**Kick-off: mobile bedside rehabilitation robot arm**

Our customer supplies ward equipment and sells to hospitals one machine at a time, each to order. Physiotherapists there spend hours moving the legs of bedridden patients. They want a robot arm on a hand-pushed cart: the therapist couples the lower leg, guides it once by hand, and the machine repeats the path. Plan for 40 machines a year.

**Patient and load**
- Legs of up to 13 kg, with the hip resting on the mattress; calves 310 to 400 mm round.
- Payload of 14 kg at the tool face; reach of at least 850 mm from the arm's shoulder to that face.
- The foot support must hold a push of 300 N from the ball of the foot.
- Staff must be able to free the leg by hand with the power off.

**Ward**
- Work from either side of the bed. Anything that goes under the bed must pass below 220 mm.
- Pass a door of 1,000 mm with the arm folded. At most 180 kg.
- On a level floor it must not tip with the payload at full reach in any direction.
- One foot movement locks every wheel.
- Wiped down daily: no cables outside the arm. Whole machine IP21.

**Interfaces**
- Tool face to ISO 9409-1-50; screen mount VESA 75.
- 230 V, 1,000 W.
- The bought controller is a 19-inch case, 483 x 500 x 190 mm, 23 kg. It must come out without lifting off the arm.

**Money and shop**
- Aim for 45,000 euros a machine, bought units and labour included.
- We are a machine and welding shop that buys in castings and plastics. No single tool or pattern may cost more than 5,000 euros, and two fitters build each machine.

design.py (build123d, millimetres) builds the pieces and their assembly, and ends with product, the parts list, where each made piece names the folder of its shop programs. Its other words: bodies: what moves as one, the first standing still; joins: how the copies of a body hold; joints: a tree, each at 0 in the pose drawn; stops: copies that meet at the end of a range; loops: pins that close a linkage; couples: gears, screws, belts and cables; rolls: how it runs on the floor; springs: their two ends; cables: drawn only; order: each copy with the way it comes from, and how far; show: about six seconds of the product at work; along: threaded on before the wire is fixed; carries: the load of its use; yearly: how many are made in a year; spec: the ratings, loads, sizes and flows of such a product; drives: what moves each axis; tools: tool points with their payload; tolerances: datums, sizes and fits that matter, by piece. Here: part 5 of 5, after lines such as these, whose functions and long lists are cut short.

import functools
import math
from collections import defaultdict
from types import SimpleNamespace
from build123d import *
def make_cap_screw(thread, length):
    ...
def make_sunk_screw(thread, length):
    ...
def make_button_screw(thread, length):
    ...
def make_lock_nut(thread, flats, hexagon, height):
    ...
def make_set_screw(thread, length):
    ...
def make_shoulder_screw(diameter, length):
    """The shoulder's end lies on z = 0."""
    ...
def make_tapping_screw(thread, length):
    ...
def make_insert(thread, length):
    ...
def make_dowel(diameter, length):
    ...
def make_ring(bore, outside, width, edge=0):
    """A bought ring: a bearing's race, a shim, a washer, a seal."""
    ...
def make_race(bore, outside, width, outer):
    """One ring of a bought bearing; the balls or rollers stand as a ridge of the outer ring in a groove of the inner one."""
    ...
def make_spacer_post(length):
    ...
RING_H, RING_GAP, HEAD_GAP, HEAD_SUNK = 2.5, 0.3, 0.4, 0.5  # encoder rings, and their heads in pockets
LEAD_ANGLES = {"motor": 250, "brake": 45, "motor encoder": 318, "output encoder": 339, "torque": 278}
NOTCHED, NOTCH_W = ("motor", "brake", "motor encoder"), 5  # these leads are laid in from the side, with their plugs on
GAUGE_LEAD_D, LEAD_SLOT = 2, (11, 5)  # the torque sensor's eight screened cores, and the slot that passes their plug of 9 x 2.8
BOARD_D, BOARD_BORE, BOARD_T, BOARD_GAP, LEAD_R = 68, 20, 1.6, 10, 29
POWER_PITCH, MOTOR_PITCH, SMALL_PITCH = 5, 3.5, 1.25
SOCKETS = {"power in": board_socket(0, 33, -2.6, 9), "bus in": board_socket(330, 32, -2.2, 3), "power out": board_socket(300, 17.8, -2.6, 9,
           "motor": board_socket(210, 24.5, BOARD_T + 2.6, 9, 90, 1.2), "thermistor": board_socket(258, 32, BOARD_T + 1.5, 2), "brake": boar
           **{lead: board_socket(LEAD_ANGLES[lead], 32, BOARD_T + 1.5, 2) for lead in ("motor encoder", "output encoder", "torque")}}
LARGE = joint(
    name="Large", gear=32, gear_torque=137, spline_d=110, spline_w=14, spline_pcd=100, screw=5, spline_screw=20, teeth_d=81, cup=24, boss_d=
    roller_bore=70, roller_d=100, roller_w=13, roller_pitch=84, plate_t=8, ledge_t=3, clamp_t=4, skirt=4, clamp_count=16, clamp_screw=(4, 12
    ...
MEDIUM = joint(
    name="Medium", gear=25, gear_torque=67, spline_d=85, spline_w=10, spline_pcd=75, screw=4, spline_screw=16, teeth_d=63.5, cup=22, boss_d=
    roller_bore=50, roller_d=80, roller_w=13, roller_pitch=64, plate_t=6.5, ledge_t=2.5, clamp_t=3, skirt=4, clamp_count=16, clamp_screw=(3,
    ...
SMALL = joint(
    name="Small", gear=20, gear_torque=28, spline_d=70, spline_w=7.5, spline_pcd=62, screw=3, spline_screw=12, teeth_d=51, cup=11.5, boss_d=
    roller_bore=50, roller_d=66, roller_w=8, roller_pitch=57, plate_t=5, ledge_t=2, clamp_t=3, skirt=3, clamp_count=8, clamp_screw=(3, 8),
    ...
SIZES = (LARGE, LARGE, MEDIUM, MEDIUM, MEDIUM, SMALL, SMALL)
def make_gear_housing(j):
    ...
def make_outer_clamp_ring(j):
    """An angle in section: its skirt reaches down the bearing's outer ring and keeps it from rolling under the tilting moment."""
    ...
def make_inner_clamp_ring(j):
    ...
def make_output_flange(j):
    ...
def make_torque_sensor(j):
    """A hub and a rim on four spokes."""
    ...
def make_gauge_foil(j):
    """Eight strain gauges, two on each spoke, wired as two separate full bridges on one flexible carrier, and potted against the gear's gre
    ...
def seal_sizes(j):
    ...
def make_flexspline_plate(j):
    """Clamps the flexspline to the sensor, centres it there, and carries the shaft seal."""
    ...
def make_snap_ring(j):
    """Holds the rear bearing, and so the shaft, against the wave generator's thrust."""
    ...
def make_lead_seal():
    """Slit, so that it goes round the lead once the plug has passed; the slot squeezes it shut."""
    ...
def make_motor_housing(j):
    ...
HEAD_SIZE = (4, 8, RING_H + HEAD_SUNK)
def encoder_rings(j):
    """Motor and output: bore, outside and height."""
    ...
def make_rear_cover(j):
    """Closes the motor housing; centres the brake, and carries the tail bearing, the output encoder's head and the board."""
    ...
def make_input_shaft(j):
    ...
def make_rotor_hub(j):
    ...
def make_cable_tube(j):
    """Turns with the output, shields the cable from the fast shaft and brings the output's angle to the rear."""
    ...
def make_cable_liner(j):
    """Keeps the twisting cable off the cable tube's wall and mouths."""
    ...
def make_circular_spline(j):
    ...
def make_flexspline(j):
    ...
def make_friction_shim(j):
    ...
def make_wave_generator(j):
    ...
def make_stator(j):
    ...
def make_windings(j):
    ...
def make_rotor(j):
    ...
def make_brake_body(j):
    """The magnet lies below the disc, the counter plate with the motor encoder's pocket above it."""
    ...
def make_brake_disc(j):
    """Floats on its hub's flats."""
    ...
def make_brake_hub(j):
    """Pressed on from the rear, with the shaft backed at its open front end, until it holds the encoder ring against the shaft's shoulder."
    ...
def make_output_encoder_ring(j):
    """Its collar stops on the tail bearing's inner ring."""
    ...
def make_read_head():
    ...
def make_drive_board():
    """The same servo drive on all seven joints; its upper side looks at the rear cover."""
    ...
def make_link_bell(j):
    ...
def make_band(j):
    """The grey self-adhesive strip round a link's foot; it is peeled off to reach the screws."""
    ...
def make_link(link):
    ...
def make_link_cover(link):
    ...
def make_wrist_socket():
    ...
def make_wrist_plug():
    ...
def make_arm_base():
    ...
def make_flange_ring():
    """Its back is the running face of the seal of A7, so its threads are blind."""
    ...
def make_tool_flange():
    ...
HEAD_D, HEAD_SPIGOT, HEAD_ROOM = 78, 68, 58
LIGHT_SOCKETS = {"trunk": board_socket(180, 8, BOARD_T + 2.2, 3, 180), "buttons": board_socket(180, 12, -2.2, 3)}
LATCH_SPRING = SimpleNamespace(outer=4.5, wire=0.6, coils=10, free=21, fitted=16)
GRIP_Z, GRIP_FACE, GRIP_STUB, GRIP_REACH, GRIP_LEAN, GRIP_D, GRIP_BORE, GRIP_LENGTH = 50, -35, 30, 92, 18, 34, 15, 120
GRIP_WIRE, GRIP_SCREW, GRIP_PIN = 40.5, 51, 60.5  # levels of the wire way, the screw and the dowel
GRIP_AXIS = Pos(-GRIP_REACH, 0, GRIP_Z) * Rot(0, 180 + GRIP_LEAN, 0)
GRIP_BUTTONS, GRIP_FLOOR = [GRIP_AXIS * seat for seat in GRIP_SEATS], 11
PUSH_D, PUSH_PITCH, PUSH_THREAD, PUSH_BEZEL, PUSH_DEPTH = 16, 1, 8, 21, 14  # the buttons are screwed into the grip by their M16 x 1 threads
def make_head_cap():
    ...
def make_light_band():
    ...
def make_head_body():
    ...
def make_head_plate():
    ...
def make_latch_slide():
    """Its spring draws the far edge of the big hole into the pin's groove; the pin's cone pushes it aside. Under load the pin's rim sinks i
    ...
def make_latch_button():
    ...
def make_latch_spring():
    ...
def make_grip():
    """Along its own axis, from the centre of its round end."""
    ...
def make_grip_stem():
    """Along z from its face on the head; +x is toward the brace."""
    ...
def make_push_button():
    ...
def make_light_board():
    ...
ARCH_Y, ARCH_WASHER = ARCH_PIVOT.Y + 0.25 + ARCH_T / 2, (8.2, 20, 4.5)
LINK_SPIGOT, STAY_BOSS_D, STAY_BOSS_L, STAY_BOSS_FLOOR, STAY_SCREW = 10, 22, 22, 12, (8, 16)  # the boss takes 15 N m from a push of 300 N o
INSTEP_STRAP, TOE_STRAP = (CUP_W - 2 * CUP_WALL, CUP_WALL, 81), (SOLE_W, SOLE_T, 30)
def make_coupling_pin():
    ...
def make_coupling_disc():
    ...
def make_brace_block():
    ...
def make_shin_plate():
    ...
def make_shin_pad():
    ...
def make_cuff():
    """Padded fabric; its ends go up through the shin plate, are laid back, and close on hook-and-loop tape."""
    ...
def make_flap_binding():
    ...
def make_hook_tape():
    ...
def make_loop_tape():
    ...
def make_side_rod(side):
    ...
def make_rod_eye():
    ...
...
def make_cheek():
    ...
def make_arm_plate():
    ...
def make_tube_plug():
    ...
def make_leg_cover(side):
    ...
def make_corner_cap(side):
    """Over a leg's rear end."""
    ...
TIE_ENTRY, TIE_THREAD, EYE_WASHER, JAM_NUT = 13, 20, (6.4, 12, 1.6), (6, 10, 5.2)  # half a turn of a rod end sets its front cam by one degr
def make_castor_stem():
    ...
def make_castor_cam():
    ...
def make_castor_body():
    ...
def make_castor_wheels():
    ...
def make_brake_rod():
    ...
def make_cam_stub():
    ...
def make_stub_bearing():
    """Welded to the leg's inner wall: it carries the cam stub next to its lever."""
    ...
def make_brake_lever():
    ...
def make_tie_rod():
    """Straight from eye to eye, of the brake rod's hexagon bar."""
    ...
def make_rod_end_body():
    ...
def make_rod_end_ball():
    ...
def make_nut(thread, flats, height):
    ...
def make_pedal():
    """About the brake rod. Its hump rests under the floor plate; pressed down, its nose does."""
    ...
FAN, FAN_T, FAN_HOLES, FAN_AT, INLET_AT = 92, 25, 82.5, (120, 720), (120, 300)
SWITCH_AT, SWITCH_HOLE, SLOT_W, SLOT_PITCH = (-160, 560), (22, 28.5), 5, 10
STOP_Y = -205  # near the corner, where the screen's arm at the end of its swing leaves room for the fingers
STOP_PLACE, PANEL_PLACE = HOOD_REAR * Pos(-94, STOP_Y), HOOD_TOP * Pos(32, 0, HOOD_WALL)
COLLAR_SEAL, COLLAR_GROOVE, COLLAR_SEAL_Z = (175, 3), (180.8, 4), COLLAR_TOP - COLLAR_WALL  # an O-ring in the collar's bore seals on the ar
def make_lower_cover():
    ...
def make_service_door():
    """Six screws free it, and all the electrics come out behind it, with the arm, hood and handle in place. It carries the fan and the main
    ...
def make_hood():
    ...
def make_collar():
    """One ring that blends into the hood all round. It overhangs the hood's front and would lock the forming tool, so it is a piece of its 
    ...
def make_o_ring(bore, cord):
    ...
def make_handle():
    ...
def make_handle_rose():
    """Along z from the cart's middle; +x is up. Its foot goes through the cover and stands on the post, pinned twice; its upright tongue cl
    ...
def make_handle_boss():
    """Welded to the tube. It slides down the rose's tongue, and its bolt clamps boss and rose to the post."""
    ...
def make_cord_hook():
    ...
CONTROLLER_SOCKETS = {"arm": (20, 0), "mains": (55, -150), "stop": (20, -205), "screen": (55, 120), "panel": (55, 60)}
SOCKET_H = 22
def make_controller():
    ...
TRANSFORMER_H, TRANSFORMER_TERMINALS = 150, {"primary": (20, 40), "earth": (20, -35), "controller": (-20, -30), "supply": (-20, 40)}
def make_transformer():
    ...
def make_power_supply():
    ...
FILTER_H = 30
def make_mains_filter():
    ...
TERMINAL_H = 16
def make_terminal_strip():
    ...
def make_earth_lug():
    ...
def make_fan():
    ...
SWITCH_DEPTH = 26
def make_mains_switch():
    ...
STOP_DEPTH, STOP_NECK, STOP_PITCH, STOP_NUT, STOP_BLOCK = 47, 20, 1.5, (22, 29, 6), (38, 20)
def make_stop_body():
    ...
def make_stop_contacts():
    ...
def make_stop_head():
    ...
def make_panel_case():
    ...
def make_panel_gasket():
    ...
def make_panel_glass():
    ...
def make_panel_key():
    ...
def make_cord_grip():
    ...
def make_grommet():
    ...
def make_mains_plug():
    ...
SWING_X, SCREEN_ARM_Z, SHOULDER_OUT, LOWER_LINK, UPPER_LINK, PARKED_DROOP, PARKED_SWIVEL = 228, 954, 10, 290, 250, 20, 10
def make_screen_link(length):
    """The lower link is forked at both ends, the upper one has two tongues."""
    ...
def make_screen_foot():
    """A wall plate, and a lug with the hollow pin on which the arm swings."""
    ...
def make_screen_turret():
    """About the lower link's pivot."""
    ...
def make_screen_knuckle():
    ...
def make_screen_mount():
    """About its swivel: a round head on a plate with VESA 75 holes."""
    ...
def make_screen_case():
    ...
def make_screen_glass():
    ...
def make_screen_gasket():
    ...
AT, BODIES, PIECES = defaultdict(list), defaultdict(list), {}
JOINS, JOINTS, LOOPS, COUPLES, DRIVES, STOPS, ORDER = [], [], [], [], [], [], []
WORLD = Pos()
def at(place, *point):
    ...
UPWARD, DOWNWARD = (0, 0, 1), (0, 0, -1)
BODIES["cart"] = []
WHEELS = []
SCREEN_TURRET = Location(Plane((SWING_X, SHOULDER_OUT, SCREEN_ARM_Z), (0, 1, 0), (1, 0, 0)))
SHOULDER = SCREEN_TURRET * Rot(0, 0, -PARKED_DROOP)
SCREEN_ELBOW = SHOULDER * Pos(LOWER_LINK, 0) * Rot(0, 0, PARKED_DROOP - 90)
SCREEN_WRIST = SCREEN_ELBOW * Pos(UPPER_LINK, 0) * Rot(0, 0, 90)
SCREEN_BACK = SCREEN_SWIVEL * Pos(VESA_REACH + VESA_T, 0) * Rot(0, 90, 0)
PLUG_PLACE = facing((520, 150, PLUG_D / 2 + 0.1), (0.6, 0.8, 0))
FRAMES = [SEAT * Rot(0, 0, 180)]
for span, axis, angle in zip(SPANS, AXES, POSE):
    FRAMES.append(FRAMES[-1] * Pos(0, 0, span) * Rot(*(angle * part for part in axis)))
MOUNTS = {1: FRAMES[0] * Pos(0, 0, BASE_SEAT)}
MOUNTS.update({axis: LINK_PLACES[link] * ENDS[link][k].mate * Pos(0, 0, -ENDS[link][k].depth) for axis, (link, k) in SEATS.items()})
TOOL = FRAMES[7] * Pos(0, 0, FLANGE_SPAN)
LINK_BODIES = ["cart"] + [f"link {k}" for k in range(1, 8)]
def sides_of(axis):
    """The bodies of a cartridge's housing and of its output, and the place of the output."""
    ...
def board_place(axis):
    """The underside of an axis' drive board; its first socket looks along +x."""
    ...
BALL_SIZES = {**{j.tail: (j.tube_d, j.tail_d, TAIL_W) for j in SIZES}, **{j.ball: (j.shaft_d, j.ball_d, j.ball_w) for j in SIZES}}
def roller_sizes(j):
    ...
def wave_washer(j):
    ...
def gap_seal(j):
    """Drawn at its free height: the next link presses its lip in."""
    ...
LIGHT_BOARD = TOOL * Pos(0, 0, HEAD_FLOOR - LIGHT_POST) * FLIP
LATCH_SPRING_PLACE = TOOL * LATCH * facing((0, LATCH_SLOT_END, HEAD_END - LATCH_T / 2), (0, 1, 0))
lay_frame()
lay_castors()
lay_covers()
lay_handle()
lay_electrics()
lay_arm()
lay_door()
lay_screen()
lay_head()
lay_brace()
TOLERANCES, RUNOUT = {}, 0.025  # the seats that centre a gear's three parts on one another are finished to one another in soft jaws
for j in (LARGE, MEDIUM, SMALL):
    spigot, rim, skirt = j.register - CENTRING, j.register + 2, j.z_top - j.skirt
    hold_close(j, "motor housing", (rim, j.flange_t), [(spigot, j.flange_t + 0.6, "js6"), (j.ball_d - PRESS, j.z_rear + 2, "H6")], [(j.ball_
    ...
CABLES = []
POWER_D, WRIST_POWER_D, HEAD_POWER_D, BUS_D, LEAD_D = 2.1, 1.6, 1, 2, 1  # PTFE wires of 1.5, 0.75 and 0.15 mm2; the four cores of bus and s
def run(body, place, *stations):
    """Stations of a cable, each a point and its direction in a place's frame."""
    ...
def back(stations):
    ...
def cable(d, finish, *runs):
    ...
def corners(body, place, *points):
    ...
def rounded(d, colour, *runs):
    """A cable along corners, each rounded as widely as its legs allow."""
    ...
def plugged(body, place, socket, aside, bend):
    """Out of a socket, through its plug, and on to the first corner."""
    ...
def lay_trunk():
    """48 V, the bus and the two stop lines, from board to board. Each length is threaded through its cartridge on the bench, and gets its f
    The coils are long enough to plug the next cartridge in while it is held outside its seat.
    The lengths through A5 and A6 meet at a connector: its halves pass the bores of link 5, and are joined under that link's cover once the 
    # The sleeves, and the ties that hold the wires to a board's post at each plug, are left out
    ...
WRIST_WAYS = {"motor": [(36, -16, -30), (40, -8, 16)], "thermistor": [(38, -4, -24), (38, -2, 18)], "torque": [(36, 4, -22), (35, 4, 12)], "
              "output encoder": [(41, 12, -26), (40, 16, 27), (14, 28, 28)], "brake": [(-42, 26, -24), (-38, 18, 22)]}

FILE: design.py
def lay_leads(axis):
    """From the drive board to the motor and its thermistor, the brake, the two encoders and the torque sensor."""
    j, body, board = SIZES[axis - 1], sides_of(axis)[0], board_place(axis)
    notch, under, windings, row = min(33, j.tube_case / 2 - 4), j.z_lid - (0.3 if axis < 6 else 8), j.z_stack - j.overhang, j.wire + 0.1
    heads = [ring[1] / 2 + HEAD_GAP + HEAD_SIZE[0] for ring in encoder_rings(j)]
    inside = {
        "thermistor": [(notch, 1.7, under - 1), (notch, 1.7, j.z_brake), (j.gap_d / 2 + 4, 1.7, windings)],
        "brake": [(notch, 0, under - 2), (notch, 0, j.z_brake + 4), (j.lead_r - NOTCH_W / 2 + 0.2, 0, j.z_brake + 4)],
        "motor encoder": [(notch, 0, under), (notch, 0, j.z_ring - 2.4), (notch, 0, j.z_ring + 1), (heads[0], 0, j.z_ring + 1)],
        "output encoder": [(notch, 0, j.z_lid - 2), (heads[1], 0, j.z_lid - 2)],
        "torque": [(j.torque_r, 0, j.z_lid - (BOARD_GAP - 1.5)), (j.torque_r, 0, j.web_low - 0.4)]}

    turning = {"thermistor": (-3.8, 3.7), "brake": (6.5, 2.2), "motor encoder": (0, 4.7), "output encoder": (0, 6.5), "torque": (0, 10) if axis == 6 else None}  # aside and up, at the board's rim

    def lay(lead, d, colour, pole, bend, points, shift=0):
        socket, drive, turn = SOCKETS[lead], MOUNTS[axis] * Rot(0, 0, LEAD_ANGLES.get(lead, LEAD_ANGLES["motor"])), turning.get(lead)
        at_rim = corners(body, board * socket.place, (socket.plug + bend, pole + turn[0], turn[1])) if turn else []
        between = corners(body, FRAMES[6] * Pos(0, shift, 0), *WRIST_WAYS[lead]) if axis == 7 else at_rim
        rounded(d, colour, plugged(body, board, socket, pole, bend), between, corners(body, drive, *points))

    for k, colour in enumerate(("blue", "yellow", "red")):
        r, low = j.lead_r - 0.4 + k * row, under if axis > 5 else j.z_lid - BOARD_GAP - BOARD_T + SOCKETS["motor"].place.position.Z
        lay("motor", j.wire, colour, (1 - k) * MOTOR_PITCH, 5 if axis > 5 else 1.2, [(r, 0, low), (r, 0, j.z_brake), (j.gap_d / 2 + 2.8 + k * row, 0, windings)], -k * row)
    for colour, pole in (("red", SMALL_PITCH / 2), ("black", -SMALL_PITCH / 2)):
        lay("brake", LEAD_D, colour, pole, 5 if axis == 7 else 3.3, [(x, pole, z) for x, _, z in inside["brake"]], -pole)
    for lead in ("thermistor", "motor encoder", "output encoder"):
        lay(lead, LEAD_D, "grey", 0, 3.3, inside[lead])
    lay("torque", GAUGE_LEAD_D, "grey", 0, 6.5 if axis > 5 else 0.5, inside["torque"])


def lay_grip_leads():
    for k, (spot, level) in enumerate(zip(GRIP_BUTTONS, (GRIP_LENGTH - 32, GRIP_LENGTH - 49))):
        for colour, y in (("red", 1), ("black", -1)):
            z, socket, pole = GRIP_WIRE + 1.4 * k - 0.7, LIGHT_BOARD * LIGHT_SOCKETS["buttons"].place, y * (k + 0.5) * SMALL_PITCH
            cable(LEAD_D, f"{colour} rubber", run("link 7", TOOL * spot, ((0, 2 * y, -PUSH_DEPTH), DOWNWARD)), run("link 7", TOOL * GRIP_AXIS, ((1.5 * k - 5.5, 2 * y, level), DOWNWARD), ((1.4 * k + 1, y, 20), DOWNWARD)),
                  run("link 7", TOOL, ((-GRIP_REACH + 3, 0.7 * y, z), (1, 0, 0)), ((-HEAD_ROOM / 2, 0.7 * y, z), (1, 0, 0))),
                  run("link 7", socket, ((11, pole, -6), UPWARD), ((5, pole, 0), (-1, 0, 0)), ((0, pole, 0), (-1, 0, 0))))


def lay_cart_wiring():
    def wire(d, finish, *stations):
        cable(d, finish, run("cart", WORLD, *stations))

    def socket(name):
        return CONTROLLER_AT + Vector(*CONTROLLER_SOCKETS[name], CONTROLLER[2] + SOCKET_H), DOWNWARD

    def tag(name, direction):
        return TRANSFORMER_AT + Vector(*TRANSFORMER_TERMINALS[name], TRANSFORMER_H), direction

    def output(y):
        return SUPPLY_AT + Vector(42, y, SUPPLY[2]), UPWARD

    back_of_switch, terminals, across = Vector(BODY_REAR - SWITCH_DEPTH, *SWITCH_AT), TERMINAL_AT + Vector(0, 0, TERMINAL_H), (0, 1, 0)
    cord_end = terminals + Vector(0, 0, 70)
    cable(8, "black rubber", run("cart", PLUG_PLACE, ((0, 0, 0), DOWNWARD)), run("cart", WORLD, ((380, 20, 5), (-0.4, -1, 0)), ((350, -200, 170), (-0.2, -0.6, 1)), ((250, -335, 330), (-0.6, -0.1, 0.8)), ((205, -345, 470), (-0.3, 0, 1)),
          ((130, -362, 615), (-0.6, 0, 0.8)), ((REAR_POST_X, -BODY_W / 2 - 14, CORD_Z), across), ((REAR_POST_X, TUBE - SIDE_Y + 28, CORD_Z), across), ((112, -188, 610), DOWNWARD), ((146, -222, 420), DOWNWARD), (cord_end, DOWNWARD)))
    for k, colour in enumerate(("brown", "blue")):  # live and neutral
        x, y = 12 * k - 12, 10 * k - 5
        wire(2.5, f"{colour} rubber", (cord_end + Vector(2 * k - 2, 0), DOWNWARD), (terminals + Vector(x, 4), DOWNWARD))
        wire(2.5, f"{colour} rubber", (terminals + Vector(x, 10, -6), across), ((150 + x, -203, 260), UPWARD), ((150 + x, -203, 370), UPWARD), ((135, -178 + y, 490), (0, 0.25, 1)), (back_of_switch + Vector(0, y, -8), (1, 0, 0)))
        wire(2.5, f"{colour} rubber", (back_of_switch + Vector(0, y, 8), (-1, 0, 0)), ((130, -40 + y, 510), (0, 0.8, -1)), (FILTER_AT + Vector(20, y, FILTER_H), DOWNWARD))
        wire(2.5, f"{colour} rubber", (FILTER_AT + Vector(-20, y, FILTER_H), UPWARD), ((120, -10 + y, 410), (0, -1, 0)), (tag("primary", DOWNWARD)[0] + Vector(0, y), DOWNWARD))
    wire(2.5, "#9cc21e rubber", (cord_end + Vector(2, 0), DOWNWARD), (terminals + Vector(12, 4), DOWNWARD))
    rounded(2.5, "#9cc21e", corners("cart", WORLD, terminals + Vector(12, -10, -6), terminals + Vector(12, -16, -6), EARTH_AT + Vector(32, 4, 4), EARTH_AT + Vector(18, 0, 2.7)))
    wire(2.5, "#9cc21e rubber", (terminals + Vector(12, 10, -6), across), ((162, -203, 260), UPWARD), ((162, -203, 365), UPWARD), ((152, -180, 395), (-0.4, 1, 0)), tag("earth", DOWNWARD))
    wire(7, "black rubber", tag("controller", UPWARD), ((80, -150, 717), UPWARD), ((45, -150, 782), (-1, 0, 0)), socket("mains"))
    wire(5, "black rubber", tag("supply", UPWARD), ((90, 40, 450), across), (SUPPLY_AT + Vector(-42, 0, SUPPLY[2]), DOWNWARD))
    for colour, y in (("red", 0), ("black", 3)):
        wire(1.5, f"{colour} rubber", output(20 + y), ((168, 185 + y, 600), UPWARD), ((REAR_X - 12, FAN_AT[0] + 30 + y, FAN_AT[1] - FAN / 2), UPWARD))
    wire(4, "grey rubber", output(0), ((130, 190, 560), UPWARD), ((70, 150, 777), (-1, -0.3, 0.2)), (socket("screen")[0] + Vector(0, 4), DOWNWARD))
    cable(5, "yellow rubber", run("cart", STOP_PLACE, ((0, 0, -STOP_DEPTH), DOWNWARD)), run("cart", WORLD, ((90, STOP_Y, 925), (-1, 0, -0.7)), ((30, -205, DECK_TOP + 6), (-0.4, -0.1, -1)), socket("stop")))
    cable(4, "grey rubber", run("cart", PANEL_PLACE, ((0, 0, -12), DOWNWARD)), run("cart", WORLD, ((116, 0, 975), DOWNWARD), ((45, 15, DECK_TOP + 10), (-0.3, 0.1, -1)), socket("panel")))
    cable(4, "grey rubber", back(run("cart", WORLD, ((UPRIGHT_X - 40, 0, FOOT_Z), (-1, 0, 0)), ((100, 22, FOOT_Z - 8), (-1, 0.5, -0.3)), ((45, 55, DECK_TOP), (-0.5, 0.3, -1)), socket("screen"))),
          run("cart", WORLD, ((SWING_X - 12, 0, FOOT_Z), (1, 0, 0)), ((SWING_X, 0, FOOT_Z + 12), UPWARD)),
          run("screen turret", SCREEN_TURRET, ((-SHOULDER_OUT, -24, 0), across)), run("screen lower link", SHOULDER, ((16, 0, 0), (1, 0, 0)), ((LOWER_LINK - 16, 0, 0), (1, 0, 0))),
          run("screen upper link", SCREEN_ELBOW, ((16, 0, 0), (1, 0, 0)), ((UPPER_LINK - 16, 0, 0), (1, 0, 0))), run("screen knuckle", SCREEN_WRIST, ((16, 0, 0), (1, 0, 0))), run("screen", SCREEN_BACK, ((0, 0, 0), UPWARD)))


lay_trunk()
for axis in range(1, 8):
    lay_leads(axis)
lay_grip_leads()
lay_cart_wiring()

if __name__ == "__main__":
    assembly = Compound(children=[
        *[place * make_floor_plate() for place in AT["Floor plate"]],  # Floor plate
        *[place * make_deck_plate() for place in AT["Deck plate"]],  # Deck plate
        *[place * make_rear_stile() for place in AT["Rear stile"]],  # Rear stile
        *[place * make_leg() for place in AT["Leg"]],  # Leg
        *[place * make_pedal_lug() for place in AT["Pedal lug"]],  # Pedal lug
        *[place * make_front_post() for place in AT["Front post"]],  # Front post
        *[place * make_rear_post() for place in AT["Rear post"]],  # Rear post
        *[place * make_cheek() for place in AT["Cheek"]],  # Cheek
        *[place * make_arm_plate() for place in AT["Arm plate"]],  # Arm plate
        *[place * make_screen_upright() for place in AT["Screen upright"]],  # Screen upright
        *[place * make_threaded_sleeve() for place in AT["Threaded sleeve"]],  # Threaded sleeve
        *[place * make_side_brace() for place in AT["Side brace"]],  # Side brace
        *[place * make_dowel(8, 24) for place in AT["Dowel 8x24"]],  # Dowel 8x24
        *[place * make_dowel(5, 16) for place in AT["Dowel 5x16"]],  # Dowel 5x16
        *[place * make_tube_plug() for place in AT["Tube plug"]],  # Tube plug
        *[place * make_leg_cover(1) for place in AT["Far leg cover"]],  # Far leg cover
        *[place * make_leg_cover(-1) for place in AT["Near leg cover"]],  # Near leg cover
        *[place * make_corner_cap(1) for place in AT["Far corner cap"]],  # Far corner cap
        *[place * make_corner_cap(-1) for place in AT["Near corner cap"]],  # Near corner cap
        *[place * make_castor_stem() for place in AT["Castor stem"]],  # Castor stem
        *[place * make_castor_body() for place in AT["Castor body"]],  # Castor body
        *[place * make_castor_wheels() for place in AT["Castor wheels"]],  # Castor wheels
        *[place * make_castor_cam() for place in AT["Castor cam"]],  # Castor cam
        *[place * make_button_screw(8, 12) for place in AT["Button screw M8x12, thread lock"]],  # Button screw M8x12, thread lock
        *[place * make_brake_rod() for place in AT["Brake rod"]],  # Brake rod
        *[place * make_pedal() for place in AT["Pedal"]],  # Pedal
        *[place * make_brake_lever() for place in AT["Brake lever"]],  # Brake lever
        *[place * make_set_screw(6, 8) for place in AT["Set screw M6x8"]],  # Set screw M6x8
        *[place * make_set_screw(5, 8) for place in AT["Set screw M5x8"]],  # Set screw M5x8
        *[place * make_ring(6.4, 24, 2) for place in AT["Rod washer"]],  # Rod washer
        *[place * make_button_screw(6, 12) for place in AT["Button screw M6x12, thread lock"]],  # Button screw M6x12, thread lock
        *[place * make_cam_stub() for place in AT["Cam stub"]],  # Cam stub
        *[place * make_stub_bearing() for place in AT["Stub bearing"]],  # Stub bearing
        *[place * make_tie_rod() for place in AT["Tie rod"]],  # Tie rod
        *[place * make_rod_end_body() for place in AT["Rod end body"]],  # Rod end body
        *[place * make_rod_end_ball() for place in AT["Rod end ball"]],  # Rod end ball
        *[place * make_ring(*EYE_WASHER) for place in AT["Eye washer"]],  # Eye washer
        *[place * make_nut(*JAM_NUT) for place in AT["Jam nut M6"]],  # Jam nut M6
        *[place * make_cap_screw(6, 20) for place in AT["Cap screw M6x20, thread lock"]],  # Cap screw M6x20, thread lock
        *[place * make_lower_cover() for place in AT["Lower cover"]],  # Lower cover
        *[place * make_button_screw(4, 10) for place in AT["Button screw M4x10"]],  # Button screw M4x10
        *[place * make_grommet() for place in AT["Grommet"]],  # Grommet
        *[place * make_arm_base() for place in AT["Arm base"]],  # Arm base
        *[place * make_cap_screw(10, 35) for place in AT["Cap screw M10x35, thread lock"]],  # Cap screw M10x35, thread lock
        *[place * make_hood() for place in AT["Hood"]],  # Hood
        *[place * make_stop_body() for place in AT["Stop button base"]],  # Stop button base
        *[place * make_stop_head() for place in AT["Stop button head"]],  # Stop button head
        *[place * make_ring(*STOP_NUT) for place in AT["Stop button nut"]],  # Stop button nut
        *[place * make_stop_contacts() for place in AT["Stop button contacts"]],  # Stop button contacts
        *[place * make_panel_case() for place in AT["Panel case"]],  # Panel case
        *[place * make_panel_glass() for place in AT["Panel glass"]],  # Panel glass
        *[place * make_panel_key() for place in AT["Panel start key"]],  # Panel start key
        *[place * make_panel_key() for place in AT["Panel key"]],  # Panel key
        *[place * make_panel_gasket() for place in AT["Panel gasket"]],  # Panel gasket
        *[place * make_ring(4.3, 9, 0.8) for place in AT["Hood washer"]],  # Hood washer
        *[place * make_button_screw(4, 16) for place in AT["Button screw M4x16"]],  # Button screw M4x16
        *[place * make_collar() for place in AT["Collar"]],  # Collar
        *[place * make_o_ring(*COLLAR_SEAL) for place in AT["Collar seal"]],  # Collar seal
        *[place * make_handle_rose() for place in AT["Handle rose"]],  # Handle rose
        *[place * make_handle_boss() for place in AT["Handle boss"]],  # Handle boss
        *[place * make_dowel(8, 16) for place in AT["Dowel 8x16"]],  # Dowel 8x16
        *[place * make_cord_hook() for place in AT["Cord hook"]],  # Cord hook
        *[place * make_handle() for place in AT["Handle"]],  # Handle
        *[place * make_cap_screw(12, 90) for place in AT["Cap screw M12x90"]],  # Cap screw M12x90
        *[place * make_mains_plug() for place in AT["Mains plug"]],  # Mains plug
        *[place * make_ring(*FOOT_SPACER) for place in AT["Foot spacer"]],  # Foot spacer
        *[place * make_screen_foot() for place in AT["Screen foot"]],  # Screen foot
        *[place * make_cap_screw(8, 25) for place in AT["Cap screw M8x25, thread lock"]],  # Cap screw M8x25, thread lock
        *[place * make_screen_turret() for place in AT["Screen turret"]],  # Screen turret
        *[place * make_screen_link(LOWER_LINK) for place in AT["Screen lower link"]],  # Screen lower link
        *[place * make_screen_link(UPPER_LINK) for place in AT["Screen upper link"]],  # Screen upper link
        *[place * make_screen_knuckle() for place in AT["Screen knuckle"]],  # Screen knuckle
        *[place * make_screen_mount() for place in AT["Screen mount"]],  # Screen mount
        *[place * make_screen_case() for place in AT["Screen case"]],  # Screen case
        *[place * make_screen_gasket() for place in AT["Screen gasket"]],  # Screen gasket
        *[place * make_screen_glass() for place in AT["Screen glass"]],  # Screen glass
        *[place * make_cap_screw(4, 10) for place in AT["Cap screw M4x10, thread lock"]],  # Cap screw M4x10, thread lock
        *[place * make_controller() for place in AT["Controller"]],  # Controller
        *[place * make_cap_screw(6, 25) for place in AT["Cap screw M6x25"]],  # Cap screw M6x25
        *[place * make_transformer() for place in AT["Transformer"]],  # Transformer
        *[place * make_cap_screw(6, 16) for place in AT["Cap screw M6x16, thread lock"]],  # Cap screw M6x16, thread lock
        *[place * make_power_supply() for place in AT["Power supply"]],  # Power supply
        *[place * make_cap_screw(3, 20) for place in AT["Cap screw M3x20"]],  # Cap screw M3x20
        *[place * make_mains_filter() for place in AT["Mains filter"]],  # Mains filter
        *[place * make_terminal_strip() for place in AT["Terminal strip"]],  # Terminal strip
        *[place * make_cap_screw(3, 12) for place in AT["Cap screw M3x12, thread lock"]],  # Cap screw M3x12, thread lock
        *[place * make_ring(*EARTH_WASHER) for place in AT["Earth lock washer"]],  # Earth lock washer
        *[place * make_earth_lug() for place in AT["Earth lug"]],  # Earth lug
        *[place * make_cap_screw(6, 12) for place in AT["Earth screw M6x12"]],  # Earth screw M6x12
        *[place * make_cord_grip() for place in AT["Cord grip"]],  # Cord grip
        *[place * make_service_door() for place in AT["Service door"]],  # Service door
        *[place * make_fan() for place in AT["Fan"]],  # Fan
        *[place * make_mains_switch() for place in AT["Mains switch"]],  # Mains switch
        *[place * make_button_screw(4, 35) for place in AT["Button screw M4x35"]],  # Button screw M4x35
        *[place * make_lock_nut(4, 7, 3.2, 5) for place in AT["Lock nut M4"]],  # Lock nut M4
        *[place * make_motor_housing(LARGE) for place in AT["Large motor housing"]],  # Large motor housing
        *[place * make_torque_sensor(LARGE) for place in AT["Large torque sensor"]],  # Large torque sensor
        *[place * make_rear_cover(LARGE) for place in AT["Large rear cover"]],  # Large rear cover
        *[place * make_input_shaft(LARGE) for place in AT["Large input shaft"]],  # Large input shaft
        *[place * make_rotor_hub(LARGE) for place in AT["Large rotor hub"]],  # Large rotor hub
        *[place * make_output_flange(LARGE) for place in AT["Large output flange"]],  # Large output flange
        *[place * make_cable_tube(LARGE) for place in AT["Large cable tube"]],  # Large cable tube
        *[place * make_cable_liner(LARGE) for place in AT["Large cable liner"]],  # Large cable liner
        *[place * make_stator(LARGE) for place in AT["Large stator"]],  # Large stator
        *[place * make_windings(LARGE) for place in AT["Large windings"]],  # Large windings
        *[place * make_rotor(LARGE) for place in AT["Large rotor"]],  # Large rotor
        *[place * make_flexspline(LARGE) for place in AT["Large flexspline"]],  # Large flexspline
        *[place * make_wave_generator(LARGE) for place in AT["Large wave generator"]],  # Large wave generator
        *[place * make_circular_spline(LARGE) for place in AT["Large circular spline"]],  # Large circular spline
        *[place * make_gauge_foil(LARGE) for place in AT["Large gauge foil"]],  # Large gauge foil
        *[place * make_friction_shim(LARGE) for place in AT["Large friction shim"]],  # Large friction shim
        *[place * make_flexspline_plate(LARGE) for place in AT["Large flexspline plate"]],  # Large flexspline plate
        *[place * make_ring(*seal_sizes(LARGE)) for place in AT["Large shaft seal"]],  # Large shaft seal
        *[place * make_ring(*wave_washer(LARGE)) for place in AT["Large wave washer"]],  # Large wave washer
        *[place * make_brake_body(LARGE) for place in AT["Large brake body"]],  # Large brake body
        *[place * make_brake_disc(LARGE) for place in AT["Large brake disc"]],  # Large brake disc
        *[place * make_brake_hub(LARGE) for place in AT["Large brake hub"]],  # Large brake hub
        *[place * make_snap_ring(LARGE) for place in AT["Large snap ring"]],  # Large snap ring
        *[place * make_lead_seal() for place in AT["Lead seal"]],  # Lead seal
        *[place * make_dowel(6, 24) for place in AT["Dowel 6x24"]],  # Dowel 6x24
        *[place * make_ring(*encoder_rings(LARGE)[0]) for place in AT["Large motor encoder ring"]],  # Large motor encoder ring
        *[place * make_output_encoder_ring(LARGE) for place in AT["Large output encoder ring"]],  # Large output encoder ring
        *[place * make_read_head() for place in AT["Encoder head"]],  # Encoder head
        *[place * make_race(*BALL_SIZES["6805"], False) for place in AT["Bearing 6805-2RS inner ring"]],  # Bearing 6805-2RS inner ring
        *[place * make_race(*BALL_SIZES["6805"], True) for place in AT["Bearing 6805-2RS outer ring"]],  # Bearing 6805-2RS outer ring
        *[place * make_race(*BALL_SIZES["6803"], False) for place in AT["Bearing 6803-2RS inner ring"]],  # Bearing 6803-2RS inner ring
        *[place * make_race(*BALL_SIZES["6803"], True) for place in AT["Bearing 6803-2RS outer ring"]],  # Bearing 6803-2RS outer ring
        *[place * make_race(*roller_sizes(LARGE), False) for place in AT["Large roller inner ring"]],  # Large roller inner ring
        *[place * make_race(*roller_sizes(LARGE), True) for place in AT["Large roller outer ring"]],  # Large roller outer ring
        *[place * make_sunk_screw(5, 16) for place in AT["Countersunk screw M5x16, thread lock"]],  # Countersunk screw M5x16, thread lock
        *[place * make_cap_screw(5, 20) for place in AT["Cap screw M5x20, thread lock"]],  # Cap screw M5x20, thread lock
        *[place * make_gear_housing(LARGE) for place in AT["Large gear housing"]],  # Large gear housing
        *[place * make_cap_screw(5, 25) for place in AT["Cap screw M5x25"]],  # Cap screw M5x25
        *[place * make_outer_clamp_ring(LARGE) for place in AT["Large outer clamp ring"]],  # Large outer clamp ring
        *[place * make_cap_screw(4, 12) for place in AT["Cap screw M4x12, thread lock"]],  # Cap screw M4x12, thread lock
        *[place * make_sunk_screw(3, 10) for place in AT["Countersunk screw M3x10, thread lock"]],  # Countersunk screw M3x10, thread lock
        *[place * make_sunk_screw(3, 6) for place in AT["Countersunk screw M3x6, thread lock"]],  # Countersunk screw M3x6, thread lock
        *[place * make_spacer_post(10) for place in AT["Spacer post 10"]],  # Spacer post 10
        *[place * make_drive_board() for place in AT["Drive board"]],  # Drive board
        *[place * make_cap_screw(3, 6) for place in AT["Cap screw M3x6, thread lock"]],  # Cap screw M3x6, thread lock
        *[place * make_ring(*gap_seal(LARGE)) for place in AT["Large gap seal"]],  # Large gap seal
        *[place * make_cap_screw(5, 35) for place in AT["Cap screw M5x35"]],  # Cap screw M5x35
        *[place * make_inner_clamp_ring(LARGE) for place in AT["Large inner clamp ring"]],  # Large inner clamp ring
        *[place * make_link_bell(LARGE) for place in AT["Large link bell"]],  # Large link bell
        *[place * make_link(1) for place in AT["Link 1"]],  # Link 1
        *[place * make_band(LARGE) for place in AT["Large band"]],  # Large band
        *[place * make_link(2) for place in AT["Link 2"]],  # Link 2
        *[place * make_link_cover(2) for place in AT["Link 2 cover"]],  # Link 2 cover
        *[place * make_motor_housing(MEDIUM) for place in AT["Medium motor housing"]],  # Medium motor housing
        *[place * make_torque_sensor(MEDIUM) for place in AT["Medium torque sensor"]],  # Medium torque sensor
        *[place * make_rear_cover(MEDIUM) for place in AT["Medium rear cover"]],  # Medium rear cover
        *[place * make_input_shaft(MEDIUM) for place in AT["Medium input shaft"]],  # Medium input shaft
        *[place * make_rotor_hub(MEDIUM) for place in AT["Medium rotor hub"]],  # Medium rotor hub
        *[place * make_output_flange(MEDIUM) for place in AT["Medium output flange"]],  # Medium output flange
        *[place * make_cable_tube(MEDIUM) for place in AT["Medium cable tube"]],  # Medium cable tube
        *[place * make_cable_liner(MEDIUM) for place in AT["Medium cable liner"]],  # Medium cable liner
        *[place * make_stator(MEDIUM) for place in AT["Medium stator"]],  # Medium stator
        *[place * make_windings(MEDIUM) for place in AT["Medium windings"]],  # Medium windings
        *[place * make_rotor(MEDIUM) for place in AT["Medium rotor"]],  # Medium rotor
        *[place * make_flexspline(MEDIUM) for place in AT["Medium flexspline"]],  # Medium flexspline
        *[place * make_wave_generator(MEDIUM) for place in AT["Medium wave generator"]],  # Medium wave generator
        *[place * make_circular_spline(MEDIUM) for place in AT["Medium circular spline"]],  # Medium circular spline
        *[place * make_gauge_foil(MEDIUM) for place in AT["Medium gauge foil"]],  # Medium gauge foil
        *[place * make_friction_shim(MEDIUM) for place in AT["Medium friction shim"]],  # Medium friction shim
        *[place * make_flexspline_plate(MEDIUM) for place in AT["Medium flexspline plate"]],  # Medium flexspline plate
        *[place * make_ring(*seal_sizes(MEDIUM)) for place in AT["Medium shaft seal"]],  # Medium shaft seal
        *[place * make_ring(*wave_washer(MEDIUM)) for place in AT["Medium wave washer"]],  # Medium wave washer
        *[place * make_brake_body(MEDIUM) for place in AT["Medium brake body"]],  # Medium brake body
        *[place * make_brake_disc(MEDIUM) for place in AT["Medium brake disc"]],  # Medium brake disc
        *[place * make_brake_hub(MEDIUM) for place in AT["Medium brake hub"]],  # Medium brake hub
        *[place * make_snap_ring(MEDIUM) for place in AT["Medium snap ring"]],  # Medium snap ring
        *[place * make_dowel(4, 14) for place in AT["Dowel 4x14"]],  # Dowel 4x14
        *[place * make_dowel(4, 20) for place in AT["Dowel 4x20"]],  # Dowel 4x20
        *[place * make_ring(*encoder_rings(MEDIUM)[0]) for place in AT["Medium motor encoder ring"]],  # Medium motor encoder ring
        *[place * make_output_encoder_ring(MEDIUM) for place in AT["Medium output encoder ring"]],  # Medium output encoder ring
        *[place * make_race(*BALL_SIZES["6804"], False) for place in AT["Bearing 6804-2RS inner ring"]],  # Bearing 6804-2RS inner ring
        *[place * make_race(*BALL_SIZES["6804"], True) for place in AT["Bearing 6804-2RS outer ring"]],  # Bearing 6804-2RS outer ring
        *[place * make_race(*BALL_SIZES["6802"], False) for place in AT["Bearing 6802-2RS inner ring"]],  # Bearing 6802-2RS inner ring
        *[place * make_race(*BALL_SIZES["6802"], True) for place in AT["Bearing 6802-2RS outer ring"]],  # Bearing 6802-2RS outer ring
        *[place * make_race(*roller_sizes(MEDIUM), False) for place in AT["Medium roller inner ring"]],  # Medium roller inner ring
        *[place * make_race(*roller_sizes(MEDIUM), True) for place in AT["Medium roller outer ring"]],  # Medium roller outer ring
        *[place * make_sunk_screw(4, 12) for place in AT["Countersunk screw M4x12, thread lock"]],  # Countersunk screw M4x12, thread lock
        *[place * make_cap_screw(4, 16) for place in AT["Cap screw M4x16, thread lock"]],  # Cap screw M4x16, thread lock
        *[place * make_gear_housing(MEDIUM) for place in AT["Medium gear housing"]],  # Medium gear housing
        *[place * make_cap_screw(4, 20) for place in AT["Cap screw M4x20"]],  # Cap screw M4x20
        *[place * make_outer_clamp_ring(MEDIUM) for place in AT["Medium outer clamp ring"]],  # Medium outer clamp ring
        *[place * make_ring(*gap_seal(MEDIUM)) for place in AT["Medium gap seal"]],  # Medium gap seal
        *[place * make_cap_screw(4, 30) for place in AT["Cap screw M4x30"]],  # Cap screw M4x30
        *[place * make_inner_clamp_ring(MEDIUM) for place in AT["Medium inner clamp ring"]],  # Medium inner clamp ring
        *[place * make_link_bell(MEDIUM) for place in AT["Medium link bell"]],  # Medium link bell
        *[place * make_link(3) for place in AT["Link 3"]],  # Link 3
        *[place * make_band(MEDIUM) for place in AT["Medium band"]],  # Medium band
        *[place * make_sunk_screw(5, 12) for place in AT["Countersunk screw M5x12, thread lock"]],  # Countersunk screw M5x12, thread lock
        *[place * make_link(4) for place in AT["Link 4"]],  # Link 4
        *[place * make_link_cover(4) for place in AT["Link 4 cover"]],  # Link 4 cover
        *[place * make_flexspline(MEDIUM) for place in AT["Medium flexspline 100"]],  # Medium flexspline 100
        *[place * make_wave_generator(MEDIUM) for place in AT["Medium wave generator 100"]],  # Medium wave generator 100
        *[place * make_circular_spline(MEDIUM) for place in AT["Medium circular spline 100"]],  # Medium circular spline 100
        *[place * make_link(5) for place in AT["Link 5"]],  # Link 5
        *[place * make_link(6) for place in AT["Link 6"]],  # Link 6
        *[place * make_motor_housing(SMALL) for place in AT["Small motor housing"]],  # Small motor housing
        *[place * make_torque_sensor(SMALL) for place in AT["Small torque sensor"]],  # Small torque sensor
        *[place * make_rear_cover(SMALL) for place in AT["Small rear cover"]],  # Small rear cover
        *[place * make_input_shaft(SMALL) for place in AT["Small input shaft"]],  # Small input shaft
        *[place * make_rotor_hub(SMALL) for place in AT["Small rotor hub"]],  # Small rotor hub
        *[place * make_output_flange(SMALL) for place in AT["Small output flange"]],  # Small output flange
        *[place * make_cable_tube(SMALL) for place in AT["Small cable tube"]],  # Small cable tube
        *[place * make_cable_liner(SMALL) for place in AT["Small cable liner"]],  # Small cable liner

        *[place * make_stator(SMALL) for place in AT["Small stator"]],  # Small stator
        *[place * make_windings(SMALL) for place in AT["Small windings"]],  # Small windings
        *[place * make_rotor(SMALL) for place in AT["Small rotor"]],  # Small rotor
        *[place * make_flexspline(SMALL) for place in AT["Small flexspline"]],  # Small flexspline
        *[place * make_wave_generator(SMALL) for place in AT["Small wave generator"]],  # Small wave generator
        *[place * make_circular_spline(SMALL) for place in AT["Small circular spline"]],  # Small circular spline
        *[place * make_gauge_foil(SMALL) for place in AT["Small gauge foil"]],  # Small gauge foil
        *[place * make_friction_shim(SMALL) for place in AT["Small friction shim"]],  # Small friction shim
        *[place * make_flexspline_plate(SMALL) for place in AT["Small flexspline plate"]],  # Small flexspline plate
        *[place * make_ring(*seal_sizes(SMALL)) for place in AT["Small shaft seal"]],  # Small shaft seal
        *[place * make_ring(*wave_washer(SMALL)) for place in AT["Small wave washer"]],  # Small wave washer
        *[place * make_brake_body(SMALL) for place in AT["Small brake body"]],  # Small brake body
        *[place * make_brake_disc(SMALL) for place in AT["Small brake disc"]],  # Small brake disc
        *[place * make_brake_hub(SMALL) for place in AT["Small brake hub"]],  # Small brake hub
        *[place * make_snap_ring(SMALL) for place in AT["Small snap ring"]],  # Small snap ring
        *[place * make_dowel(3, 10) for place in AT["Dowel 3x10"]],  # Dowel 3x10
        *[place * make_dowel(4, 16) for place in AT["Dowel 4x16"]],  # Dowel 4x16
        *[place * make_ring(*encoder_rings(SMALL)[0]) for place in AT["Small motor encoder ring"]],  # Small motor encoder ring
        *[place * make_output_encoder_ring(SMALL) for place in AT["Small output encoder ring"]],  # Small output encoder ring
        *[place * make_race(*BALL_SIZES["6800"], False) for place in AT["Bearing 6800-2RS inner ring"]],  # Bearing 6800-2RS inner ring
        *[place * make_race(*BALL_SIZES["6800"], True) for place in AT["Bearing 6800-2RS outer ring"]],  # Bearing 6800-2RS outer ring
        *[place * make_race(*roller_sizes(SMALL), False) for place in AT["Small roller inner ring"]],  # Small roller inner ring
        *[place * make_race(*roller_sizes(SMALL), True) for place in AT["Small roller outer ring"]],  # Small roller outer ring
        *[place * make_gear_housing(SMALL) for place in AT["Small gear housing"]],  # Small gear housing
        *[place * make_cap_screw(3, 14) for place in AT["Cap screw M3x14"]],  # Cap screw M3x14
        *[place * make_outer_clamp_ring(SMALL) for place in AT["Small outer clamp ring"]],  # Small outer clamp ring
        *[place * make_cap_screw(3, 8) for place in AT["Cap screw M3x8, thread lock"]],  # Cap screw M3x8, thread lock
        *[place * make_ring(*gap_seal(SMALL)) for place in AT["Small gap seal"]],  # Small gap seal
        *[place * make_inner_clamp_ring(SMALL) for place in AT["Small inner clamp ring"]],  # Small inner clamp ring
        *[place * make_spacer_post(40) for place in AT["Spacer post 40"]],  # Spacer post 40
        *[place * make_link_cover(6) for place in AT["Link 6 cover"]],  # Link 6 cover
        *[place * make_tapping_screw(2.9, 9.5) for place in AT["Tapping screw 2.9x9.5"]],  # Tapping screw 2.9x9.5
        *[place * make_wrist_socket() for place in AT["Wrist socket"]],  # Wrist socket
        *[place * make_wrist_plug() for place in AT["Wrist plug"]],  # Wrist plug
        *[place * make_link_cover(5) for place in AT["Link 5 cover"]],  # Link 5 cover
        *[place * make_tool_flange() for place in AT["Tool flange"]],  # Tool flange
        *[place * make_flange_ring() for place in AT["Flange ring"]],  # Flange ring
        *[place * make_cap_screw(3, 18) for place in AT["Cap screw M3x18"]],  # Cap screw M3x18
        *[place * make_dowel(6, 12) for place in AT["Dowel 6x12"]],  # Dowel 6x12
        *[place * make_head_cap() for place in AT["Head cap"]],  # Head cap
        *[place * make_head_body() for place in AT["Head body"]],  # Head body
        *[place * make_latch_slide() for place in AT["Latch slide"]],  # Latch slide
        *[place * make_latch_button() for place in AT["Latch button"]],  # Latch button
        *[place * make_latch_spring() for place in AT["Latch spring"]],  # Latch spring
        *[place * make_light_band() for place in AT["Light band"]],  # Light band
        *[place * make_insert(3, 6) for place in AT["Insert M3x6"]],  # Insert M3x6
        *[place * make_spacer_post(20) for place in AT["Spacer post 20"]],  # Spacer post 20
        *[place * make_light_board() for place in AT["Light board"]],  # Light board
        *[place * make_dowel(4, 12) for place in AT["Dowel 4x12"]],  # Dowel 4x12
        *[place * make_grip() for place in AT["Grip"]],  # Grip
        *[place * make_push_button() for place in AT["Grip button"]],  # Grip button
        *[place * make_grip_stem() for place in AT["Grip stem"]],  # Grip stem
        *[place * make_cap_screw(6, 60) for place in AT["Cap screw M6x60"]],  # Cap screw M6x60
        *[place * make_cap_screw(6, 65) for place in AT["Cap screw M6x65"]],  # Cap screw M6x65
        *[place * make_sunk_screw(3, 12) for place in AT["Countersunk screw M3x12, thread lock"]],  # Countersunk screw M3x12, thread lock
        *[place * make_head_plate() for place in AT["Head plate"]],  # Head plate
        *[place * make_brace_block() for place in AT["Brace block"]],  # Brace block
        *[place * make_coupling_pin() for place in AT["Coupling pin"]],  # Coupling pin
        *[place * make_shin_plate() for place in AT["Shin plate"]],  # Shin plate
        *[place * make_dowel(6, 20) for place in AT["Dowel 6x20"]],  # Dowel 6x20
        *[place * make_shin_pad() for place in AT["Shin pad"]],  # Shin pad
        *[place * make_cuff() for place in AT["Cuff"]],  # Cuff
        *[place * make_flap_binding() for place in AT["Flap binding"]],  # Flap binding
        *[place * make_loop_tape() for place in AT["Loop tape"]],  # Loop tape
        *[place * make_hook_tape() for place in AT["Hook tape"]],  # Hook tape
        *[place * make_coupling_disc() for place in AT["Coupling disc"]],  # Coupling disc
        *[place * make_cap_screw(8, 20) for place in AT["Cap screw M8x20, thread lock"]],  # Cap screw M8x20, thread lock
        *[place * make_clevis() for place in AT["Clevis"]],  # Clevis
        *[place * make_top_link() for place in AT["Top link"]],  # Top link
        *[place * make_link_eye() for place in AT["Link eye"]],  # Link eye
        *[place * make_stay_boss() for place in AT["Stay boss"]],  # Stay boss
        *[place * make_arch() for place in AT["Arch"]],  # Arch
        *[place * make_button_screw(*STAY_SCREW) for place in AT["Button screw M8x16, thread lock"]],  # Button screw M8x16, thread lock
        *[place * make_shoulder_screw(8, 16) for place in AT["Shoulder screw 8x16, thread lock"]],  # Shoulder screw 8x16, thread lock
        *[place * make_side_rod(1) for place in AT["Left side rod"]],  # Left side rod
        *[place * make_rod_eye() for place in AT["Rod eye"]],  # Rod eye
        *[place * make_set_screw(6, 6) for place in AT["Set screw M6x6"]],  # Set screw M6x6
        *[place * make_side_rod(-1) for place in AT["Right side rod"]],  # Right side rod
        *[place * make_heel_bar() for place in AT["Heel bar"]],  # Heel bar
        *[place * make_foot_rail() for place in AT["Foot rail"]],  # Foot rail
        *[place * make_heel_cup() for place in AT["Heel cup"]],  # Heel cup
        *[place * make_heel_pad() for place in AT["Heel pad"]],  # Heel pad
        *[place * make_sole_plate() for place in AT["Sole plate"]],  # Sole plate
        *[place * make_sole_bar(False) for place in AT["Toe bar"]],  # Toe bar
        *[place * make_sole_bar(True) for place in AT["Clamp bar"]],  # Clamp bar
        *[place * make_arch_bar() for place in AT["Arch bar"]],  # Arch bar
        *[place * make_insert(8, 12) for place in AT["Insert M8x12"]],  # Insert M8x12
        *[place * make_insert(5, 10) for place in AT["Insert M5x10"]],  # Insert M5x10
        *[place * make_clamping_knob() for place in AT["Clamping knob"]],  # Clamping knob
        *[place * make_cap_screw(5, 6) for place in AT["Cap screw M5x6"]],  # Cap screw M5x6
        *[place * make_shoulder_screw(10, 16) for place in AT["Shoulder screw 10x16, thread lock"]],  # Shoulder screw 10x16, thread lock
        *[place * make_ring(*ARCH_WASHER) for place in AT["Pivot washer"]],  # Pivot washer
        *[place * make_shoulder_screw(8, 10) for place in AT["Shoulder screw 8x10, thread lock"]],  # Shoulder screw 8x10, thread lock
        *[place * make_strap(*INSTEP_STRAP) for place in AT["Instep strap"]],  # Instep strap
        *[place * make_strap(*TOE_STRAP) for place in AT["Toe strap"]],  # Toe strap
    ])

# The leg is laid down straight, bent at hip and knee, spread outward and brought back
EXERCISE = [(50, 7, -9, -21, -23, -49, 39), (-3, 6, -2, 2, 0, -10, -5), (21, -17, 20, -53, -26, -60, 12), (0, 0, 0, 0, 0, 0, 0)]

product = {
    "name": "Bedside rehabilitation robot",
    "yearly": 40,
    "pieces": PIECES,
    "bodies": dict(BODIES),
    "joins": JOINS,
    "joints": JOINTS,  # A1 to A7 have their whole ranges; the controller keeps the arm out of the poses in which grip or brace would meet the wrist or the cart
    "stops": STOPS,
    "loops": LOOPS,
    "couples": COUPLES,
    "drives": DRIVES,
    "tools": [{"on": "Tool flange-1", "at": at(TOOL, 0, 0, 0), "payload_kg": 14}],
    "rolls": {"along": [-1, 0, 0], "wheels": WHEELS},
    "springs": [{"copy": "Latch spring-1", "from": [LINK_BODIES[7], at(LATCH_SPRING_PLACE, 0, 0, 0)], "to": ["latch", at(LATCH_SPRING_PLACE, 0, 0, LATCH_SPRING.fitted)]}],
    # Mains, as wired for 230 V: 4.5 A. Plug, cord, terminal strip, 2-pole switch with breaker, filter, isolating transformer; from there to the controller and the 24 V supply.
    # Earth: from the terminal strip to its own screw on the welded frame, and to the transformer, whose three-core cables take it on to the controller and the supply.
    # 48 V drive bus: from the controller, fused there, 8 A lasting, 16 A peak. The trunk's two wires (1.5 mm2, from A5 on 0.75) bring it from one drive board to the next: in at J1, out at J2 (XT30, 15 A lasting).
    # The trunk's third lead holds the data pair and the two stop lines: in at J8, out at J9. No length of the trunk twists more than 360 degrees a metre.
    # The data bus is CAN FD at 5 Mbit/s with a crystal on every node, and serves all axes 1000 times a second
    # 24 V, 2 A: from the supply to the fan (two leads) and to the controller's auxiliary socket, which feeds the screen and the operator panel (one cable each).
    # Each of A1 to A7 has its own drive board with two channels: motor on J3 (MR30, 15 A lasting; three phase leads; 13 A at peak torque on A1 and A2, 8 A on A3 to A5, 3 A on A6 and A7),
    # its thermistor on J10 (one twin lead), brake on J4 (two leads; 48 V and 0.125 A to open, then held at half voltage; closed without current),
    # motor encoder on J5, output encoder on J6, the torque sensor's two bridges on J7 (3.3 V, one screened cable each).
    # Between A5 and A6 all six cores pass the wrist connector in link 5. From A7 on the 48 V runs in 0.15 mm2: it leaves the drive board at J9, behind the board's 0.5 A fuse F2.
    # The trunk ends on the light board's J1, the last node of the bus; it reads the two grip buttons on its J2 (two leads each) and switches the lights.
    # The stop button's two contacts (yellow cable) open the controller's safety relays, which take the 48 V off the bus and off both stop lines.
    # On every drive board either stop line by itself takes the torque away and closes the brake, without the processors.
    "cables": CABLES,
    "tolerances": TOLERANCES,
    "order": ORDER,
    "show": [{"move": {"roll": 150, "screen swing": -60}, "seconds": 0.7}, {"move": {"foot brake": PEDAL_SWING, "screen lift": 70, "screen elbow": 20, "screen tilt": -90}, "seconds": 0.7},
             {"move": {"screen swing": -168, "screen swivel": -85}, "seconds": 0.8}]
    + [{"move": {f"A{k}": angle for k, angle in enumerate(pose, 1)}, "seconds": 1.1} for pose in EXERCISE],
    "carries": [{"on": ["Cuff-1"], "newtons": 130}],  # the whole leg, as a proof load
    "spec": {"grams": 145000, "volts": 230, "watts": 1000, "ip": 21, "mates": [["Tool flange-1", "PCD 50"], ["Screen mount-1", "VESA 75"]]},
}
